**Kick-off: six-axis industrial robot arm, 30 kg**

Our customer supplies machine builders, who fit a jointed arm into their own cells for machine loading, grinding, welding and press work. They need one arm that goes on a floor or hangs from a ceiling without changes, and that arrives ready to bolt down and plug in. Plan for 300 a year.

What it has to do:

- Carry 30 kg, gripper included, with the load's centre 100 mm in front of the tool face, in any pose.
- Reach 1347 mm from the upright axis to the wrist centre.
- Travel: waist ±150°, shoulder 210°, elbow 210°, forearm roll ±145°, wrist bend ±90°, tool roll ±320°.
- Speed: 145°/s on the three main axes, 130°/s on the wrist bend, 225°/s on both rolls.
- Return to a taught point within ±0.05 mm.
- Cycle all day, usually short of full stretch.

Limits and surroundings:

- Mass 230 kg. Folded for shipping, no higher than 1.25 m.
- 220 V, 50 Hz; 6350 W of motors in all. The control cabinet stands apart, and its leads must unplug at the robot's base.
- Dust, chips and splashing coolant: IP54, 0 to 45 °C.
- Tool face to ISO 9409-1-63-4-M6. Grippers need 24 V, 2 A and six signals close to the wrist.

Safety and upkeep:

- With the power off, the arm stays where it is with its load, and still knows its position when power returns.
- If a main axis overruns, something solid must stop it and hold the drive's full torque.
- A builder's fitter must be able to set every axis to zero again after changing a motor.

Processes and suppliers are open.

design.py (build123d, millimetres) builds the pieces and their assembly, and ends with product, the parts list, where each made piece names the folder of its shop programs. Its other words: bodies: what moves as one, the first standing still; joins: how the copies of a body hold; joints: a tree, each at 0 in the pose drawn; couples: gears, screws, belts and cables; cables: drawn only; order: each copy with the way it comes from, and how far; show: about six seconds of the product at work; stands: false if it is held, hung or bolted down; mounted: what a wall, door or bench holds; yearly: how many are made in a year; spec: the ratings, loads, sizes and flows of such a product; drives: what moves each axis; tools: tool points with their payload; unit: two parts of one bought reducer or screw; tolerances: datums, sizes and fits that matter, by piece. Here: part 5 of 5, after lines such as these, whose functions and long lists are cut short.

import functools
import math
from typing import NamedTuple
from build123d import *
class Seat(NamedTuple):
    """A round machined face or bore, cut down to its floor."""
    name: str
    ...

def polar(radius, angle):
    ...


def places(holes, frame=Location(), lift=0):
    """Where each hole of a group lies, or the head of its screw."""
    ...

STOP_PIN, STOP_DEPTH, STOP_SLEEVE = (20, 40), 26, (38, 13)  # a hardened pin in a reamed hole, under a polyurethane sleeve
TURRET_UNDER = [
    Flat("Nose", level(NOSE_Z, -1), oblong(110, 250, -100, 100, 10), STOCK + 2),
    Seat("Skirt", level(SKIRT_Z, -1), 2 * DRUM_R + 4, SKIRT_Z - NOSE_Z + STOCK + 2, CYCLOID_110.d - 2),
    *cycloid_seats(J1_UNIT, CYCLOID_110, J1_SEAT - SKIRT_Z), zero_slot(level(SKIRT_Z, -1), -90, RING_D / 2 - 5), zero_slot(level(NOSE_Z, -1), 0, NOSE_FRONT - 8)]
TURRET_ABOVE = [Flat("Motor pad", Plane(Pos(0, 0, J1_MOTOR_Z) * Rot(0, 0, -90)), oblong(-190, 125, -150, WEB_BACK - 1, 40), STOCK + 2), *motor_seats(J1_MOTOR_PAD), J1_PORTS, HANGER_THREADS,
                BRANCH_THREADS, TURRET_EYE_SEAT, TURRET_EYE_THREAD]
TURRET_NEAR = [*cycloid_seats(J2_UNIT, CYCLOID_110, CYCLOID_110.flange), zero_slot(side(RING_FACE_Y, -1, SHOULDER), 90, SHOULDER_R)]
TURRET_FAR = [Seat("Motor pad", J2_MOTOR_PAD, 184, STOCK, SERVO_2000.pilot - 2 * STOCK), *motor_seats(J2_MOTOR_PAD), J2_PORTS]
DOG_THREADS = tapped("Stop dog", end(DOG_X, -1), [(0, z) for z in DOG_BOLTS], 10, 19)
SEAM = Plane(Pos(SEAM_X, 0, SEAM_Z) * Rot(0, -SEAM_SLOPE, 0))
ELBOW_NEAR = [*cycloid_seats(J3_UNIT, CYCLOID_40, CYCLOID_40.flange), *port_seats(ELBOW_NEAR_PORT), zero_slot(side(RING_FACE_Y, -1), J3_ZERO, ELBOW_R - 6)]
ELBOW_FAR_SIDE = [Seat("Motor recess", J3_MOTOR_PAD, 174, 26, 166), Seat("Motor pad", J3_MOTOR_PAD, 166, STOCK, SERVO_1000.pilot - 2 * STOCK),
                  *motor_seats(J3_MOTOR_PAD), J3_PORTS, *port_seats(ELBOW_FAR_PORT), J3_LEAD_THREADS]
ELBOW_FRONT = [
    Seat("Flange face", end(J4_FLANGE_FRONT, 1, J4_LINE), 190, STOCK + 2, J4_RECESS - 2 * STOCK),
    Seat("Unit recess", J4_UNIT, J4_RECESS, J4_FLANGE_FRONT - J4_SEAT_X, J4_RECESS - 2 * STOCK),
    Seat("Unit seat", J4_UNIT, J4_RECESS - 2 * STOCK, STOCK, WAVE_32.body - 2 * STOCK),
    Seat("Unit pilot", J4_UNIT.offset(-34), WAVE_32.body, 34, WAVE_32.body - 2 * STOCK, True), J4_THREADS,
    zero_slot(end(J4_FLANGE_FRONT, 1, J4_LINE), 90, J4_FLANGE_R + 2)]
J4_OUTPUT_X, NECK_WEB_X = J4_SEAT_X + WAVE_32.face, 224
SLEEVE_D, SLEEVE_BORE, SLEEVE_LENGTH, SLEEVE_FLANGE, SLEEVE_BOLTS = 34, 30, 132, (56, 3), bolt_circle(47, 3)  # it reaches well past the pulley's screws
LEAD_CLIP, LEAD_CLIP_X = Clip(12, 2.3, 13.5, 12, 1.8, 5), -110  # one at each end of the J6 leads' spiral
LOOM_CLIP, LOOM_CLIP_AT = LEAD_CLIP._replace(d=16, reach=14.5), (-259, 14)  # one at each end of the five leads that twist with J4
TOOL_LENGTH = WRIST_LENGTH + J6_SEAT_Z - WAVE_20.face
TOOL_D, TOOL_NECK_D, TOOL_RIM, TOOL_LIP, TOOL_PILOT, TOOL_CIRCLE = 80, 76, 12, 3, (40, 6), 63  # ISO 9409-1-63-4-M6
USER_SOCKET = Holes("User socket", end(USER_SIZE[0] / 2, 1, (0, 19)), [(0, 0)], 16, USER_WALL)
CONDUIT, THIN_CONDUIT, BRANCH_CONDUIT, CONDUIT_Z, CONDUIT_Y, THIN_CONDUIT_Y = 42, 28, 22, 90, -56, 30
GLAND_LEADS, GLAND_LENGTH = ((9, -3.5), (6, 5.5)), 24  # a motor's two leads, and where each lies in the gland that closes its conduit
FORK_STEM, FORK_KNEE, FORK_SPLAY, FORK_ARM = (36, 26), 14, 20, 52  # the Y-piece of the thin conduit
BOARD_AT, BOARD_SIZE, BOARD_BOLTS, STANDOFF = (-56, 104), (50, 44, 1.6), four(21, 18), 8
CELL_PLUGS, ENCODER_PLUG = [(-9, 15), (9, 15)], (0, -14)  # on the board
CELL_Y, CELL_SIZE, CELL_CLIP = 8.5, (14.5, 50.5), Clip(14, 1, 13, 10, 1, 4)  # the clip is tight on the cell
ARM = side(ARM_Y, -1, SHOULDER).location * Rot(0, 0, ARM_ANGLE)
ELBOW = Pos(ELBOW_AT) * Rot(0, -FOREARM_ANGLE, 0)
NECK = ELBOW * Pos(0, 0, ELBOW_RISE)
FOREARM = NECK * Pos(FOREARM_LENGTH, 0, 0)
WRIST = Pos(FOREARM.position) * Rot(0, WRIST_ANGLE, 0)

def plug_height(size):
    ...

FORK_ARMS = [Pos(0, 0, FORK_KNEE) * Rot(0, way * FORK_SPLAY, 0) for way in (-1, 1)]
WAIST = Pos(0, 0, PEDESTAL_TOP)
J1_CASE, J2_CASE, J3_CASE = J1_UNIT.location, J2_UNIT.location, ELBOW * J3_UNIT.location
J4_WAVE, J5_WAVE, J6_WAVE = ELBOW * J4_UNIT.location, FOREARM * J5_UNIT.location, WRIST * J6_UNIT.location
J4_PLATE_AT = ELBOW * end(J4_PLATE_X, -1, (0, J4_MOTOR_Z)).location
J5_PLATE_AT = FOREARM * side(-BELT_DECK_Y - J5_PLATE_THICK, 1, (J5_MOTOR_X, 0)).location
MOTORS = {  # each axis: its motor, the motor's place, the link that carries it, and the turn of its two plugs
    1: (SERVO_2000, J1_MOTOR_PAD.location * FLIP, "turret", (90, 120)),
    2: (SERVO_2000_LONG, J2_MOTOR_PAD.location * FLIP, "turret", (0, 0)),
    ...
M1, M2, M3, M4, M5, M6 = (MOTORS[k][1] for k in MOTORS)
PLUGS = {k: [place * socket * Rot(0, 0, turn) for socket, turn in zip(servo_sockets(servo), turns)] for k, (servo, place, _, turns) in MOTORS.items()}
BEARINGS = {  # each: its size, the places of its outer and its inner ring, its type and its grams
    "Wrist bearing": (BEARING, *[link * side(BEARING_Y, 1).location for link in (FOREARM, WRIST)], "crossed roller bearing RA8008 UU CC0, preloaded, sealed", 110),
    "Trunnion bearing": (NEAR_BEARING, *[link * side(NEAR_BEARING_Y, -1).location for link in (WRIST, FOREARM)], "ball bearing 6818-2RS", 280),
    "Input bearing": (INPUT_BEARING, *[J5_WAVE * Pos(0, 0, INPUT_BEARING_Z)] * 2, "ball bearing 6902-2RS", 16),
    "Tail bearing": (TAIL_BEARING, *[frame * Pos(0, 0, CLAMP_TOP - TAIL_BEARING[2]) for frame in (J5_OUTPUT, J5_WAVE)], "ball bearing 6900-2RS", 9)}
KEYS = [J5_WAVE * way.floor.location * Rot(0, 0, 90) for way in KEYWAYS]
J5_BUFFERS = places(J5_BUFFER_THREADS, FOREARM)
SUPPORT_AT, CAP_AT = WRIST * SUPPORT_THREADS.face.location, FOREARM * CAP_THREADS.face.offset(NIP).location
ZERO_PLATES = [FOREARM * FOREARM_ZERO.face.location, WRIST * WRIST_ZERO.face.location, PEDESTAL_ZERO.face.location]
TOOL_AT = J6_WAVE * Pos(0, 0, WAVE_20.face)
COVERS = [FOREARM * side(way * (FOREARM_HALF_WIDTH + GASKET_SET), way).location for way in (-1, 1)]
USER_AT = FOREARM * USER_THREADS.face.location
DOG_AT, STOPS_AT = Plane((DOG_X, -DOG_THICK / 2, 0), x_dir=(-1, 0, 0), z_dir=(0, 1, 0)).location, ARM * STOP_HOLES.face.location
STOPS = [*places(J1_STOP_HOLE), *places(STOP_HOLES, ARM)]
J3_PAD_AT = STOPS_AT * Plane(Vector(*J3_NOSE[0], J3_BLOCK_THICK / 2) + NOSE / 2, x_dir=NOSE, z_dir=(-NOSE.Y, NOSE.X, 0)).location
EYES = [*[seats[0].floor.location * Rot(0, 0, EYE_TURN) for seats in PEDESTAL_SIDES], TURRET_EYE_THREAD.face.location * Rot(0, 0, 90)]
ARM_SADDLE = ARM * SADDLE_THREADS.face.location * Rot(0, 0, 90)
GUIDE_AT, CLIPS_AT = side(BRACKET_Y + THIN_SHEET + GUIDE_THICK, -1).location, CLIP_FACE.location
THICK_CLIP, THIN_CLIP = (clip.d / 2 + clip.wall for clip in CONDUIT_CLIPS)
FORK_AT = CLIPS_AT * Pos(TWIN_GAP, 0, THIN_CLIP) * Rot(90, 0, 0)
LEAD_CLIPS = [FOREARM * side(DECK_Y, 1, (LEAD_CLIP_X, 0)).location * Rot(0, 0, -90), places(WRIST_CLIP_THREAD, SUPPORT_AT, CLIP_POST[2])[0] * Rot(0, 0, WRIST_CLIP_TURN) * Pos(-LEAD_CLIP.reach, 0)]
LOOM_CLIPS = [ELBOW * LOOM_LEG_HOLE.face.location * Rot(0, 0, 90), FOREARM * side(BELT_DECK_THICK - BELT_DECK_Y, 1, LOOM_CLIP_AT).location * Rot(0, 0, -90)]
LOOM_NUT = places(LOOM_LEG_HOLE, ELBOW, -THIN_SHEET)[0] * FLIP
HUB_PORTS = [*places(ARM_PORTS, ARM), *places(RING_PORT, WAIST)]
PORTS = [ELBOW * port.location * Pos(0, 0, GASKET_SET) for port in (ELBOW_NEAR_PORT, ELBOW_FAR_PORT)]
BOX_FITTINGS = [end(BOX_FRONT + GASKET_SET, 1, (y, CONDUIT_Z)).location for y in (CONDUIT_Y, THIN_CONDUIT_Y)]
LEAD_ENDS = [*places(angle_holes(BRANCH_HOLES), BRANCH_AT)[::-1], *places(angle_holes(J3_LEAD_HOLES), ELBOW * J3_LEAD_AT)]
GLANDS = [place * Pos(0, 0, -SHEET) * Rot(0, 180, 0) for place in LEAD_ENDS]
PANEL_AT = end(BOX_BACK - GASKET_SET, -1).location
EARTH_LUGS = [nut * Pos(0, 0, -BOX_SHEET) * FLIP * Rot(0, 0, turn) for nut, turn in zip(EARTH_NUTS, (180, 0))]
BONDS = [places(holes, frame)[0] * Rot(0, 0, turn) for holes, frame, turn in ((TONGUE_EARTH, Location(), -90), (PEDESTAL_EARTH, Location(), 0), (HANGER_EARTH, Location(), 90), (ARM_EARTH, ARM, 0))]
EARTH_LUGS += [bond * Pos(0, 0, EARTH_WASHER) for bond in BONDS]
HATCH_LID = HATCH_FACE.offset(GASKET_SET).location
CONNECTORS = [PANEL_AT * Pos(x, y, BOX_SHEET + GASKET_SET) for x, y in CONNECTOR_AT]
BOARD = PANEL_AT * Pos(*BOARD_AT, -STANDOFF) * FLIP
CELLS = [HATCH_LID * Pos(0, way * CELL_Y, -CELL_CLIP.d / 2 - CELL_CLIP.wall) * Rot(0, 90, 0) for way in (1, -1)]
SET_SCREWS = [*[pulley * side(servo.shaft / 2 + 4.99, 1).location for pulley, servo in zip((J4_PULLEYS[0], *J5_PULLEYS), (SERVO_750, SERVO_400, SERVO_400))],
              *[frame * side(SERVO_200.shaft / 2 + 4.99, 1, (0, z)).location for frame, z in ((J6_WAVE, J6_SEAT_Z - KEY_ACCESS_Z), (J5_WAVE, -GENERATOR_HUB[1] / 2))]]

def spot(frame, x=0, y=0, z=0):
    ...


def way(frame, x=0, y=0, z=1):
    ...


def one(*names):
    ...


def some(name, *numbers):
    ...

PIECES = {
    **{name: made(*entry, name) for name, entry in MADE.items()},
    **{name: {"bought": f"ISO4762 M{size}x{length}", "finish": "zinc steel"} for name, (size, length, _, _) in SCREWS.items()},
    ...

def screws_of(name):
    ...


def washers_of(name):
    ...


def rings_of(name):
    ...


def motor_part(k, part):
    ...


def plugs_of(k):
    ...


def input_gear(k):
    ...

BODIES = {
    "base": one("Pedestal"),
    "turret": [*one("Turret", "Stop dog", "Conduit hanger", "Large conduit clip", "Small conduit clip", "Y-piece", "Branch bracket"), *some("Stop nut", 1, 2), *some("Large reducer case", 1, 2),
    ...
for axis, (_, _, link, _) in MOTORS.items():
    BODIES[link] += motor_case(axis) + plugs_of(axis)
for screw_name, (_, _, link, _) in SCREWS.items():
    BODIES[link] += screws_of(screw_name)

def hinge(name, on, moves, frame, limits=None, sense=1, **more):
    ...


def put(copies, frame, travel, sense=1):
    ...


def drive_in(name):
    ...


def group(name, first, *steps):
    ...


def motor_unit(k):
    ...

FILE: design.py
def plug_in(k):
    return [put([name], place, 12) for name, place in zip(plugs_of(k), PLUGS[k])]


def wave_unit(k):
    return one(f"J{k} reducer housing", f"J{k} reducer output", f"J{k} wave generator")


def main_drive(k):
    """A motor with its input gear goes onto a cycloidal reducer."""
    place = MOTORS[k][1]
    return [put([f"Motor O-ring-{k}"], place, 10, -1), group(f"J{k} drive", motor_unit(k), put([input_gear(k)], place, 50), drive_in(f"J{k} gear screw")),
            put([f"@J{k} drive"], place, 110, -1), drive_in(f"J{k} motor screw"),
            *[put(some(name, 2 * k - 1, 2 * k), place, 12, -1) for name in ("Grease plug ring", "Grease plug")], *plug_in(k)]


def stop_pin(n):
    return [put([f"Stop pin-{n}"], STOPS[n - 1], STOP_DEPTH + 2), put([f"Stop sleeve-{n}"], STOPS[n - 1], 16)]


def bond(n):
    return [put([f"Earth washer-{n}"], BONDS[n - 1], 5), put([f"Earth lug-{n + 2}"], BONDS[n - 1], 8)]


def lead_end(n, fitting):
    return [put([fitting], LEAD_ENDS[n - 1], 14), put([f"Lead gland-{n}"], GLANDS[n - 1], 11)]


def clip_on(name, n, place):
    return put([f"{name} band-{n}", f"{name} liner-{n}"], place, 15)


def box_fitting(size):
    place = BOX_FITTINGS[size == "Small"]
    return [put(one(f"{size} fitting seal"), place, 5), put(one(f"{size} fitting"), place, 15), put(one(f"{size} lock nut"), place, 14, -1)]


# The leads are drawn in before the covers go on, and the pedestal stands on a trestle while the J1 carrier's screws go in from below.
ORDER = [
    {"put": one("Pedestal")}, *[put([f"Eye bolt-{n}"], EYES[n - 1], 25) for n in (1, 2)],
    put(["Zero plate-3"], ZERO_PLATES[2], 10), drive_in("Pedestal zero screw"), put(one("Earth terminal"), ZERO_PLATES[2], 12),
    group("ring", one("Waist ring"), put(["Hub plug ring-3"], HUB_PORTS[2], 5), put(["Hub plug-3"], HUB_PORTS[2], 16), put(one("Large output O-ring"), WAIST, 10)),
    put(["@ring"], WAIST, 20), drive_in("Waist ring screw"), *stop_pin(1),
    group("waist", one("Turret"), put(one("Large reducer O-ring"), J1_CASE, 55), put(one("Large reducer case", "Large reducer carrier"), J1_CASE, 90), drive_in("J1 case screw"),
          put(one("Stop dog"), DOG_THREADS.face.location, 20), drive_in("Dog screw"), drive_in("Upper dog screw"), put(["Eye bolt-3"], WAIST, 25)),
    put(["@waist"], WAIST, 30), drive_in("J1 carrier screw"), *main_drive(1),
    put(one("Branch bracket"), WAIST, 10), drive_in("Branch bracket screw"), *lead_end(1, "Branch fitting-1"), *lead_end(2, "Branch fitting-2"),
    put(one("Conduit hanger"), WAIST, 10), drive_in("Hanger screw"), *bond(3), drive_in("Hanger earth screw"),
    put(["Large reducer O-ring-2"], J2_CASE, 45), put(["Large reducer case-2", "Large reducer carrier-2"], J2_CASE, 70), drive_in("J2 case screw"), *main_drive(2),
    group("arm", one("Upper arm"), put(["Large output O-ring-2", "J3 output O-ring-1"], STOPS_AT, 10), *stop_pin(2), *stop_pin(3), put(some("Block dowel", 1, 2), STOPS_AT, 16),
          put(one("J3 stop block"), STOPS_AT, 16), drive_in("Arm stop screw"), put(one("J3 stop pad"), J3_PAD_AT, 5), drive_in("Blanking screw"), *bond(4), drive_in("Arm earth screw")),
    put(["@arm"], ARM, 30), drive_in("J2 carrier screw"),
    group("elbow unit", one("Elbow housing"), put(one("J3 reducer O-ring"), J3_CASE, 40), put(one("J3 reducer case", "J3 reducer carrier"), J3_CASE, 65), drive_in("J3 case screw"), *main_drive(3),
          group("J4 gear", wave_unit(4), put(one("J4 input pulley"), J4_WAVE, 15, -1), drive_in("J4 pulley screw")), put(["@J4 gear"], J4_WAVE, 105), drive_in("J4 unit screw"),
          put(one("J4 stop block"), J4_WAVE, 20), drive_in("J4 stop screw"), put(one("J4 stop sleeve"), J4_WAVE, 10), put(one("Output dowel"), J4_WAVE, 10),
          group("J4 drive", one("J4 motor plate"), put(motor_unit(4), J4_PLATE_AT, 45), drive_in("J4 motor screw"), put(one("J4 motor pulley"), M4, 25), put(one("Hub set screw"), SET_SCREWS[0], 15)),
          {"put": ["@J4 drive"], "path": [way(ELBOW, -41, 0, 0), way(ELBOW, -90, 0, 60)]}, {"put": one("J4 belt"), "in_place": "threaded"}, drive_in("J4 plate screw"),
          group("loom clip", one("Loom bracket"), clip_on("Loom clip", 1, LOOM_CLIPS[0]), drive_in("Elbow clip screw"), put(one("Loom clip nut"), LOOM_NUT, 12)),
          put(["@loom clip"], J4_PLATE_AT, 70), drive_in("Loom bracket screw"), *plug_in(4),
          put(one("Dust ring"), J4_WAVE, 10), put(one("Port gasket"), PORTS[0], 5), put(one("Large port fitting"), PORTS[0], 15), drive_in("Near port screw"),
          put(["Port gasket-2"], PORTS[1], 5), put(one("Small port fitting"), PORTS[1], 15), drive_in("Far port screw"),
          put(one("J3 lead bracket"), PORTS[1], 10), drive_in("Lead bracket screw"), *lead_end(3, "Small fitting-2")),
    put(["@elbow unit"], ARM, 30, -1), drive_in("J3 carrier screw"), put(some("Hub plug ring", 1, 2), ARM, 30), put(some("Hub plug", 1, 2), ARM, 30),
    put(one("Neck"), J4_WAVE, 15), put(washers_of("J4 output washer"), J4_WAVE, 90), drive_in("J4 output screw"),
    put(one("Cable sleeve"), J4_WAVE, 230), drive_in("Sleeve screw"),
    group("forearm unit", one("Forearm"), put(some("J5 buffer", 1, 2), J5_BUFFERS[0], 12),
          group("wrist", one("Wrist body"), put(rings_of("Trunnion bearing"), J5_WAVE, 20)), put(["@wrist"], WRIST, 140, -1),
          group("wrist bearing", one("Support ring"), put(rings_of("Wrist bearing"), SUPPORT_AT, 32, -1), put(one("Bearing spacer"), SUPPORT_AT, 25, -1)),
          put(["@wrist bearing"], SUPPORT_AT, 35), drive_in("Support ring screw"), put(one("Bearing cap"), CAP_AT, 10), drive_in("Bearing cap screw"),
          clip_on("Loom clip", 2, LOOM_CLIPS[1]), drive_in("Loom clip screw"),
          put(one("J5 trunnion"), J5_WAVE, 45), put(one("J5 flexspline"), J5_WAVE, 40),
          group("clamp ring", one("J5 clamp ring"), put(rings_of("Tail bearing"), J5_WAVE, 10)), put(["@clamp ring"], J5_WAVE, 45), drive_in("J5 output screw"), put(one("J5 circular spline"), J5_WAVE, 20),
          group("generator", one("J5 input shaft"), put(one("Generator key"), KEYS[0], 6), put(one("J5 wave generator"), J5_WAVE, 40, -1), put(["Hub set screw-5"], SET_SCREWS[4], 15)),
          group("J5 input", one("J5 input cover"), put(rings_of("Input bearing"), J5_WAVE, 15, -1), put(["@generator"], J5_WAVE, 30, -1)), put(["@J5 input"], J5_WAVE, 40), drive_in("J5 unit screw"),
          put(one("Pulley key"), KEYS[1], 6), put(one("J5 input pulley"), J5_WAVE, 20), put(["Hub set screw-3"], SET_SCREWS[2], 30),
          group("J5 drive", one("J5 motor plate"), put(motor_unit(5), J5_PLATE_AT, 40), drive_in("J5 motor screw"), put(one("J5 motor pulley"), M5, 20), put(["Hub set screw-2"], SET_SCREWS[1], 15)),
          put(["@J5 drive"], M5, 150),
          group("tensioner", one("Tension block"), drive_in("Tension bolt")), {"put": ["@tensioner"], "path": [way(FOREARM, -12, 0, 0), way(FOREARM, 0, -30, 0)]},
          drive_in("Tension block screw"), {"put": one("J5 belt"), "in_place": "threaded"}, put(washers_of("J5 plate washer"), J5_WAVE, 5), drive_in("J5 plate screw"), *plug_in(5),
          # The dowel is pressed on the bench: a collet holds the unit by its output, whose back stands on a post through the wave generator's empty bore
          group("J6 gear", one("J6 reducer output", "J6 reducer housing", "J6 wave generator"), put(["Output dowel-2"], TOOL_AT, 10)),
          group("J6 drive", one("J6 adapter"), put(motor_unit(6), WRIST, 70), drive_in("J6 motor screw"), put(["@J6 gear"], J6_WAVE, 25), drive_in("J6 unit screw"),
                put(["Hub set screw-4"], SET_SCREWS[3], 45), put(one("Access screw"), SET_SCREWS[3], 12), *plug_in(6)),
          put(one("Adapter O-ring"), J6_WAVE, 10), put(["@J6 drive"], J6_WAVE, 120), drive_in("Adapter screw"),
          put(one("Tool flange"), TOOL_AT, 10), drive_in("Tool flange screw"),
          put(one("User box"), USER_AT, 10), drive_in("User box screw"), put(one("User socket"), places(USER_SOCKET, USER_AT)[0], 12), drive_in("User socket screw"),
          put(one("Zero plate"), ZERO_PLATES[0], 10), drive_in("Zero plate screw"), put(["Zero plate-2"], ZERO_PLATES[1], 10), drive_in("Wrist zero screw"),
          clip_on("Lead clip", 1, LEAD_CLIPS[0]), drive_in("Lead clip screw"), put(one("Clip post"), SUPPORT_AT, 10), clip_on("Lead clip", 2, LEAD_CLIPS[1]), drive_in("Wrist clip screw")),
    put(["@forearm unit"], J4_WAVE, 15),
    *[{"put": some(name, *pair), "path": [way(NECK, -back, 0, 0), way(NECK, 0, 0, rise)]} for name, back in (("Neck washer", 5), ("Neck screw", 31)) for pair, rise in (((1, 2), 50), ((3, 4), -50))],
    group("junction box", one("Box tray"), put(["Earth nut-2"], WAIST, 5, -1), put(["Earth lug-2"], WAIST, 10), drive_in("Tray earth screw"),
          put(one("Box frame"), PANEL_AT, 10), put(one("Box hood"), WAIST, 125), *box_fitting("Large"), *box_fitting("Small")),
    put(["@junction box"], WAIST, 15), drive_in("Tray screw"), *bond(1), *bond(2), put(screws_of("Pedestal earth screw"), WAIST, 25),
    group("panel", one("Connector panel"), put(one("Earth nut"), PANEL_AT, 5), put(some("Connector gasket", 1, 2), PANEL_AT, 5), put(some("Base connector", 1, 2), PANEL_AT, 16), drive_in("Connector screw"), put(some("Standoff", 1, 2, 3, 4), BOARD, 8), put(one("Battery board"), BOARD, 10),
          drive_in("Board screw"), put(one("Earth lug"), BOARD, 15), drive_in("Panel earth screw")),
    put(one("Panel gasket"), PANEL_AT, 5), put(["@panel"], PANEL_AT, 30), drive_in("Panel screw"),
    group("hatch", one("Battery hatch"), put(some("Encoder cell", 1, 2), HATCH_LID, 10, -1), {"put": some("Cell clip", 1, 2), "from": way(HATCH_LID, 1, 0, 0), "travel": 50}, drive_in("Clip screw")),
    put(one("Hatch gasket"), HATCH_LID, 5), put(["@hatch"], HATCH_LID, 25), drive_in("Hatch screw"),
    put(one("Conduit bracket"), PANEL_AT, 15), drive_in("Bracket screw"), put(one("Conduit guide"), PANEL_AT, 40), drive_in("Guide screw"),
    group("fork", one("Y-piece"), put(one("Small conduit clip"), FORK_AT, 40, -1)), put(["@fork"], CLIPS_AT, 10), put(one("Large conduit clip"), CLIPS_AT, 10), drive_in("Conduit clip screw"),
    put(some("Stop nut", 1, 2), CLIPS_AT, 12, -1), put(one("Arm saddle"), ARM, 10), drive_in("Arm saddle screw"),
    put(one("Elbow cover"), ELBOW * SEAM.location, 110), drive_in("Elbow cover screw"),
    *[step for n, name in enumerate(("Near cover screw", "Far cover screw")) for step in (put([f"Cover gasket-{n + 1}"], COVERS[n], 25), put([f"Side cover-{n + 1}"], COVERS[n], 25), drive_in(name))]]


def along(body, frame, *points):
    """Points of a cable's way on one link; after x, y, z a point may give its heading."""
    return [(body, Vector(spot(frame, *p[:3])), Vector(way(frame, *p[3:])).normalized() if p[3:] else None) for p in points]


def smooth(route):
    heading = lambda k: ((route[k + 1][1] - route[k][1]).normalized() + (route[k][1] - route[k - 1][1]).normalized()).normalized()
    return [(body, at, ahead if ahead is not None else heading(k)) for k, (body, at, ahead) in enumerate(route)]


def beside(route, u, v):
    """The way of one lead in a bundle."""
    across, strand = Vector(1, 1, 0), []
    for body, at, ahead in smooth(route):
        across = (across - ahead * across.dot(ahead)).normalized()
        strand.append((body, at + across * u + ahead.cross(across) * v, ahead))
    return strand


def cable(d, route, finish="black rubber"):
    return {"d": d, "finish": finish, "through": [[body, [round(v, 2) for v in at], [round(v, 4) for v in ahead]] for body, at, ahead in smooth(route)]}


def to_plug(k, n):
    size = MOTORS[k][0].plug
    return along(MOTORS[k][2], PLUGS[k][n], (1.4 * size, 0, plug_height(size), -1, 0, 0))


def from_connector(n, x, y):
    return along("base", CONNECTORS[n], (x, y, -12, 0, 0, -1))


def into(body, fitting):
    return along(body, fitting, (0, 0, 37, 0, 0, -1), (0, 0, 16, 0, 0, -1))


def through_clip(body, clip, place, sense=1):
    return along(body, place, *[(0, sense * y, clip.d / 2 + clip.wall, 0, sense, 0) for y in (-8, 8)])


def to_lug(body, n, sense=1):
    return along(body, EARTH_LUGS[n], (-16, 0, 2.8, sense, 0, 0))


WORLD, THICK_R = Location(), CONDUIT / 2
# The free turns are 1456 and 1333 long, and keep a radius of three diameters from one end of J1 to the other
MAIN_COIL = [(-142, -45, 84), (-101, -22, 73), (-9, 78, 38), (57, 120, 58), (117, 127, 107), (157, 95, 166), (166, 30, 215), (145, -53, 229), (91, -115, 211), (14, -138, 175), (-71, -120, 143),
             (-147, -95, 138), (-234, -63, 159), (-296, -47, 218), (-316, -45, 297), (-290, -53, 380)]
THIN_COIL = [(-110, 51, 92), (-28, 95, 107), (52, 127, 146), (123, 111, 206), (166, 45, 254), (167, -46, 277), (113, -117, 266), (29, -133, 226), (-50, -97, 185), (-129, -53, 163), (-214, -12, 180),
             (-268, 8, 253), (-279, -1, 348)]
MAIN_WAY = [  # from the box round the pedestal's inside, up to the turret, along the upper arm and into the elbow
    *along("base", BOX_FITTINGS[0], (0, 0, 16, 0, 0, 1), (0, 0, 38, 0, 0, 1)), *along("base", WORLD, *MAIN_COIL[:-3]),
    *along("turret", WORLD, *MAIN_COIL[-3:]), *along("turret", CLIPS_AT, (0, 10, THICK_CLIP, 0, -1, 0), (0, -10, THICK_CLIP, 0, -1, 0)),
    *along("turret", WORLD, (-152, -77, 493), (-63, -138, 476), (-25, -159, 455), (90, -190, 403)), *along("upper arm", WORLD, (156, -210, 435), (176, -219, 507), (135, -206, 579)),
    *along("upper arm", ARM_SADDLE, (0, 10, THICK_R, 0, -1, 0), (0, -10, THICK_R, 0, -1, 0)), *along("upper arm", WORLD, (-79, -187, 663), (-143, -193, 694), (-176, -208, 733)),
    *along("elbow", ELBOW, (0, -250, 61), (24, -247, 127), (69, -209, 169)), *into("elbow", PORTS[0])]
TURRET_WAY = [
    *along("base", BOX_FITTINGS[1], (0, 0, 16, 0, 0, 1), (0, 0, 38, 0, 0, 1)), *along("base", WORLD, *THIN_COIL[:-2]),
    *along("turret", WORLD, *THIN_COIL[-2:]), *along("turret", FORK_AT, (0, 0, -FORK_STEM[1] - 1, 0, 0, 1), (0, 0, 15 - FORK_STEM[1], 0, 0, 1))]
BRANCHES = [[*along("turret", FORK_AT * arm, (0, 0, FORK_ARM - 15, 0, 0, 1), (0, 0, FORK_ARM + 1, 0, 0, 1)), *along("turret", WORLD, *middle), *into("turret", fitting)]
            for arm, fitting, middle in zip(FORK_ARMS, LEAD_ENDS, ([(-153, -35, 521), (-132, -18, 547), (-116, 23, 567)], [(-155, 16, 510), (-125, 39, 516)]))]
J3_WAY = [*along("elbow", PORTS[1], (0, 0, 16, 0, 0, 1), (0, 0, 37, 0, 0, 1)), *along("elbow", ELBOW, (105, 171, 164), (115, 202, 125), (140, 207, 70), (147, 175, -2)), *into("elbow", LEAD_ENDS[2])]
TO_ELBOW = [*MAIN_WAY, *along("elbow", PORTS[0], (0, 0, 0, 0, 0, -1))]
FROM_ELBOW = [*along("elbow", PORTS[1], (0, 0, 0, 0, 0, 1)), *J3_WAY]
# The five leads through J4 twist between a clip in the elbow and one in the forearm, 450 apart
LOOM = [*through_clip("elbow", LOOM_CLIP, LOOM_CLIPS[0]), *along("elbow", ELBOW, (6, -32, 206), (2, -4, 222), (26, 14, 231)),
        *along("elbow", NECK, (NECK_WEB_X - SLEEVE_LENGTH - 4, 0, 0, 1, 0, 0)), *along("forearm", NECK, (NECK_WEB_X + 8, 0, 0, 1, 0, 0)),
        *along("forearm", FOREARM, (-349, -15, 4), (-311, -31, 9)), *through_clip("forearm", LOOM_CLIP, LOOM_CLIPS[1])]
# The J6 leads lie in the far cover like a clock spring, which opens and closes between a clip on the forearm and one on the wrist as J5 turns
SPIRAL = [*through_clip("forearm", LEAD_CLIP, LEAD_CLIPS[0]), *along("forearm", FOREARM, (-71, 84, -13), (-32, 93, -36), (8, 88, -38), (39, 89, -15), (40, 90, 27)),
          *along("wrist", WRIST, (-1, 95, 54), (-24, 91, 40)), *through_clip("wrist", LEAD_CLIP, LEAD_CLIPS[1], -1)]


def trunk(n, pin, route, u, v):
    """A lead from one of the base's two connectors through a conduit."""
    body, at, ahead = route[0]
    return [*from_connector(n, *pin), *beside([(body, at - ahead * 32, ahead), *route], u, v)]


def through_gland(k, n):
    """The power (0) or the encoder lead (1) of a main axis, where it leaves its conduit."""
    return along(MOTORS[k][2], GLANDS[k - 1], *[(0, GLAND_LEADS[n][1], z, 0, 0, 1) for z in (-12, GLAND_LENGTH + 1)])


def through_branch(k, n, pin, u, v):
    return [*trunk(n, pin, TURRET_WAY, u, v), *beside(BRANCHES[k - 1], GLAND_LEADS[n][1], 0)[:-1], *through_gland(k, n)]


def through_j4(n, pin, outer, bend, inner):
    """A lead of the loom: its angle in the conduit, a point before the elbow's clip, and its angle in the clips."""
    return [*trunk(n, pin, TO_ELBOW, *polar(11, outer)), *along("elbow", ELBOW, bend), *beside(LOOM, *polar(5.2, inner))]


# Rails. All come from the control cabinet, which is left out, through the base's two connectors: 1 for power, 2 for signals.
#   Motor phases, 3 x 220 V and earth: J1 10 A and J2 13.3 A on doubled contacts, J3 6.7 A, J4 4.5 A, J5 2.8 A, J6 1.6 A, with three times that at the peak,
#     each from its own fused servo driver. Those of J2 and J3 limit the peak to 25 and 12.5 A, which their reducers and stops bear.
#   Brakes, 24 V, 3.5 A in all: each from its driver's brake output, on two cores of the motor's power lead; they close when the rail drops.
#   Encoders, 5 V, 0.9 A in all, and RS-485: each from its driver's encoder input, on its own shielded lead.
#   Encoder back-up, 3.6 V, under 1 mA: from two cells through the battery board's fuses and diodes, on two cores of each encoder lead.
#   Tool, 24 V 2 A and six signals: from the cabinet's I/O to the socket on the forearm.
#   The stop buttons, on pendant and cabinet, open the drivers' contactor and the brake rail. The robot has no fan.
#   Earth: through each power lead to its motor, and so to turret, elbow, forearm and wrist; straps join panel, box and pedestal, and turret and upper arm.
# All leads are robot cable, made for torsion of 360 degrees a metre. Every length that twists or winds is clamped at both its ends, so that no plug takes a pull.
# The corrugated conduits are drawn smooth
POWER, SIGNAL = "orange PVC", "green PVC"

CABLES = [
    cable(CONDUIT, MAIN_WAY), cable(THIN_CONDUIT, TURRET_WAY), *[cable(BRANCH_CONDUIT, branch) for branch in BRANCHES], cable(THIN_CONDUIT, J3_WAY),
    # J1 and J2, power with brake, and encoder
    cable(9, [*through_branch(1, 0, (-28, 9), 4.5, 4.5), *along("turret", WORLD, (-21, 136, 550), (2, 128, 523), (21, 101, 521)), *to_plug(1, 0)]),
    cable(6, [*through_branch(1, 1, (-28, 9), -4.5, 4.5), *along("turret", WORLD, (-21, 127, 579), (-3, 101, 609)), *to_plug(1, 1)]),
    cable(9, [*through_branch(2, 0, (-28, -9), -4.5, -4.5), *along("turret", WORLD, (19, 160, 510), (56, 177, 506), (118, 179, 499)), *to_plug(2, 0)]),
    cable(6, [*through_branch(2, 1, (-28, -9), 4.5, -4.5), *along("turret", WORLD, (48, 174, 517), (130, 238, 503)), *to_plug(2, 1)]),
    # J3: across the elbow and out at its far port
    cable(9, [*trunk(0, (-12, 9), TO_ELBOW, 0, 0), *along("elbow", ELBOW, (88, -42, 192), (89, -21, 197), (90, 39, 194)), *beside(FROM_ELBOW, 0, 0)[:-1], *through_gland(3, 0),
              *along("elbow", ELBOW, (14, 140, -108)), *to_plug(3, 0)]),
    cable(6, [*trunk(1, (-12, 9), TO_ELBOW, *polar(11, 279)), *along("elbow", ELBOW, (98, -51, 185), (90, -23, 189), (93, 34, 188)), *beside(FROM_ELBOW, 0, 8)[:-1], *through_gland(3, 1),
              *along("elbow", ELBOW, (18, 186, -102)), *to_plug(3, 1)]),
    # J4
    cable(7, [*trunk(0, (-12, -9), TO_ELBOW, *polar(11, 324)), *along("elbow", ELBOW, (87, -39, 184), (77, -16, 194)), *to_plug(4, 0)], POWER),
    cable(6, [*trunk(1, (-12, -9), TO_ELBOW, *polar(11, 234)), *along("elbow", ELBOW, (92, -51, 198), (67, -29, 197), (30, -18, 195)), *to_plug(4, 1)], SIGNAL),
    # J5, J6 and the tool: through the hollow J4 unit
    cable(7, [*through_j4(0, (4, 9), 189, (79, -50, 202), 288), *along("forearm", FOREARM, (-233, -56, 3), (-223, -56, -33), (-226, -34, -49), (-231, -11, -39)), *to_plug(5, 0)], POWER),
    cable(6, [*through_j4(1, (4, 9), 9, (89, -55, 181), 0), *along("forearm", FOREARM, (-231, -38, 9), (-228, -2, 15)), *to_plug(5, 1)], SIGNAL),
    cable(6, [*through_j4(0, (4, -9), 99, (82, -60, 187), 144), *along("forearm", FOREARM, (-228, -36, 23), (-207, 0, 34), (-176, 45, 30), (-152, 77, 10)), *beside(SPIRAL, 0, -3),
              *along("wrist", WRIST, (-8, 75, -14), (-2, 48, -21), (-11, 24, -34)), *to_plug(6, 0)], POWER),
    cable(6, [*through_j4(1, (4, -9), 54, (87, -62, 178), 72), *along("forearm", FOREARM, (-236, -39, 15), (-217, 15, 24), (-194, 54, 27), (-163, 67, 12)), *beside(SPIRAL, 0, 3),
              *along("wrist", WRIST, (-2, 76, -12), (7, 45, -20), (11, 29, -32)), *to_plug(6, 1)], SIGNAL),
    cable(6, [*through_j4(1, (20, -9), 144, (81, -56, 194), 216), *along("forearm", FOREARM, (-226, -41, 29), (-218, -8, 55), (-210, -1, 72)),
              *along("forearm", places(USER_SOCKET, USER_AT)[0], (0, 0, -8, 0, 0, 1))], "grey PVC"),
    # The cells to the board, with a loop that lets the hatch come out, the board to the signal connector, and the earth straps
    *[cable(2, [*along("base", cell, (0, 0, CELL_SIZE[1] / 2, 2, 0, 1), (36, 0, 36), (76, 0, 22), (80, 0, -6)), *along("base", BOARD, (*plug, 24), (*plug, BOARD_SIZE[2] + 6, 0, 0, -1))], "red PVC")
      for cell, plug in zip(CELLS, CELL_PLUGS)],
    cable(4, [*along("base", BOARD, (*ENCODER_PLUG, BOARD_SIZE[2] + 6, 0, 0, 1)), *along("base", WORLD, (-312, 30, 130)), *along("base", CONNECTORS[1], (-28, 9, -12, 0, 0, 1))], "grey PVC"),
    cable(4, [*from_connector(0, -34, 0), *along("base", WORLD, (-322, 14, 100), (-328, 18, 134)), *to_lug("base", 0)], "yellow PVC"),
    cable(4, [*from_connector(0, -34, -9), *along("base", WORLD, (-300, -14, 60), (-278, 14, 58), (-318, 48, 58), (-320, 74, 57)), *to_lug("base", 1)], "yellow PVC"),
    cable(4, [*to_lug("base", 2, -1), *along("base", WORLD, (-199, 114, 54)), *to_lug("base", 3)], "yellow PVC"),
    cable(4, [*to_lug("turret", 4, -1), *along("turret", WORLD, (-118, -72, 496), (-50, -122, 480), (12, -153, 447), (104, -171, 407)), *along("upper arm", WORLD, (172, -170, 474), (122, -160, 584)),
              *to_lug("upper arm", 5)])]


def bored(*seats):
    """The pilots of the reducers and their motors are cut to H7."""
    return {"features": [{"at": spot(seat.floor.location, z=seat.height / 2), "d": seat.d, "size": "H7"} for seat in seats if isinstance(seat, Seat) and seat.fit]}


product = {
    "name": "Six-axis industrial robot arm, 30 kg",
    "yearly": 300,
    "pieces": PIECES,
    "bodies": BODIES,
    # The elbow's cover, the user box, the heads of the carriers' screws and the flanges of neck and wrist gears lie in non-setting sealant
    "joins": [["Box hood-1", "Box tray-1", "weld"], ["Box frame-1", "Box tray-1", "weld"], ["Box frame-1", "Box hood-1", "weld"],  # TIG, along the edges
              ["Earth nut-1", "Connector panel-1", "press"], ["Earth nut-2", "Box tray-1", "press"],
              ["Dust ring-1", "Elbow housing-1", "glue"],  # its back is self-adhesive
              *[[f"{name} outer ring-1", f"{seat}-1", "glue"]  # retaining compound of medium strength, which a puller breaks
                for name, seat in zip(BEARINGS, ("Forearm", "Wrist body", "J5 input cover", "J5 clamp ring"))], ["Trunnion bearing inner ring-1", "J5 trunnion-1", "glue"],
              *[[f"Stop pin-{n}", seat, "press"] for n, seat in enumerate(one("Pedestal", "Upper arm", "Upper arm"), 1)], *[[f"Block dowel-{n}", "Upper arm-1", "press"] for n in (1, 2)],
              *[[f"Output dowel-{n}", f"J{k} reducer output-1", "press"] for n, k in ((1, 4), (2, 6))],
              *[[f"Stop sleeve-{n}", f"Stop pin-{n}", "glue"] for n in (1, 2, 3)], ["J4 stop sleeve-1", "J4 stop block-1", "glue"], ["J3 stop pad-1", "J3 stop block-1", "glue"],
              ["Y-piece-1", "Small conduit clip-1", "clamp"],
              *[[f"Encoder cell-{n}", f"Cell clip-{n}", "clamp"] for n in (1, 2)]],
    "joints": [
        hinge("J1", "base", "turret", J1_CASE, [-166, 166], -1),
        hinge("J2", "turret", "upper arm", J2_CASE, [-9.5, 222.5], -1, after={"J3": -140}),  # 75 back from upright to 157 forward, with the elbow opened
        hinge("J3", "upper arm", "elbow", J3_CASE, [-216, 4], -1, after={"J2": 100}),
        hinge("J4", "elbow", "forearm", J4_WAVE, [-162, 162]),
        hinge("J5", "forearm", "wrist", J5_WAVE, [-199.5, 10.5], -1),  # 105 each way from straight
        hinge("J6", "wrist", "flange", J6_WAVE, [-360, 360]),
        *[hinge(f"J{k} rotor", link, f"J{k} rotor", place, sense=1 if k in (4, 6) else -1) for k, (_, place, link, _) in MOTORS.items()],
        hinge("J4 input", "elbow", "J4 input", J4_WAVE), hinge("J5 input", "forearm", "J5 input", J5_WAVE, sense=-1)],
    "couples": [  # each main motor stands on its reducer's case, so the unit gives its full ratio; the J4 unit turns with its input, and gives one more
        {"follows": "J1 rotor", "drive": "J1", "ratio": -111, "between": [input_gear(1), "Large reducer carrier-1"], "unit": True},
        {"follows": "J2 rotor", "drive": "J2", "ratio": 111, "between": [input_gear(2), "Large reducer carrier-2"], "unit": True},
        {"follows": "J3 rotor", "drive": "J3", "ratio": -105, "between": [input_gear(3), "J3 reducer carrier-1"], "unit": True},
        {"follows": "J4 input", "drive": "J4", "ratio": 81, "between": one("J4 wave generator", "J4 reducer output"), "unit": True},
        {"follows": "J4 rotor", "drive": "J4 input", "between": one("J4 motor pulley", "J4 input pulley"), "belt": "J4 belt-1"},
        {"follows": "J5 input", "drive": "J5", "ratio": -100, "between": one("J5 wave generator", "J5 flexspline"), "unit": True},
        {"follows": "J5 rotor", "drive": "J5 input", "between": one("J5 motor pulley", "J5 input pulley"), "belt": "J5 belt-1"},
        {"follows": "J6 rotor", "drive": "J6", "ratio": -120, "between": one("J6 wave generator", "J6 reducer output"), "unit": True}],
    # J1: motor torque times ratio, less a fifth; J2 and J3: their reducers' rated torque, which the motors give with room to spare
    # J4 to J6: what the strain wave gears bear, to which the drivers limit their motors (J6 below its unit's peak of 113)
    "drives": [{"joint": f"J{k}", "by": [motor_part(k, "stator"), motor_part(k, "rotor")], "rated": rated, "peak": peak, "speed": speed, "brake": True}
               for k, (rated, peak, speed) in enumerate(((845, 2100, 163), (1078, 2100, 162), (412, 1000, 173), (118, 304, 257.2), (137, 333, 148.5), (52, 87, 250)), 1)],
    "tools": [{"on": "Tool flange-1", "at": spot(TOOL_AT, z=TOOL_LENGTH), "payload_kg": 30}],
    "cables": CABLES,
    "order": ORDER,
    "show": [
        {"move": {"J2": 70, "J3": -60, "J5": -12}, "seconds": 1.2},
        {"move": {"J1": -45, "J2": 120, "J3": -75, "J5": -47, "J6": 90}, "seconds": 1},
        {"move": {"J1": 10, "J2": 80, "J3": -85, "J5": 3}, "seconds": 0.9},
        {"move": {"J1": 70, "J2": 105, "J3": -100, "J4": 90, "J5": -130, "J6": -180}, "seconds": 1.4},
        {"move": {"J1": 0, "J2": 0, "J3": 0, "J4": 0, "J5": 0, "J6": 0}, "seconds": 1.6}],
    "tolerances": {"Turret": bored(*TURRET_UNDER, *TURRET_ABOVE, *TURRET_NEAR, *TURRET_FAR), "Elbow housing": bored(*ELBOW_NEAR, *ELBOW_FAR_SIDE, *ELBOW_FRONT)},
    "stands": False,
    "mounted": ["Pedestal-1"],
    "spec": {"grams": 230000, "volts": 220, "watts": 6350, "ip": 54, "celsius": [0, 45], "mates": [["Tool flange-1", f"PCD {TOOL_CIRCLE}"]]},
}
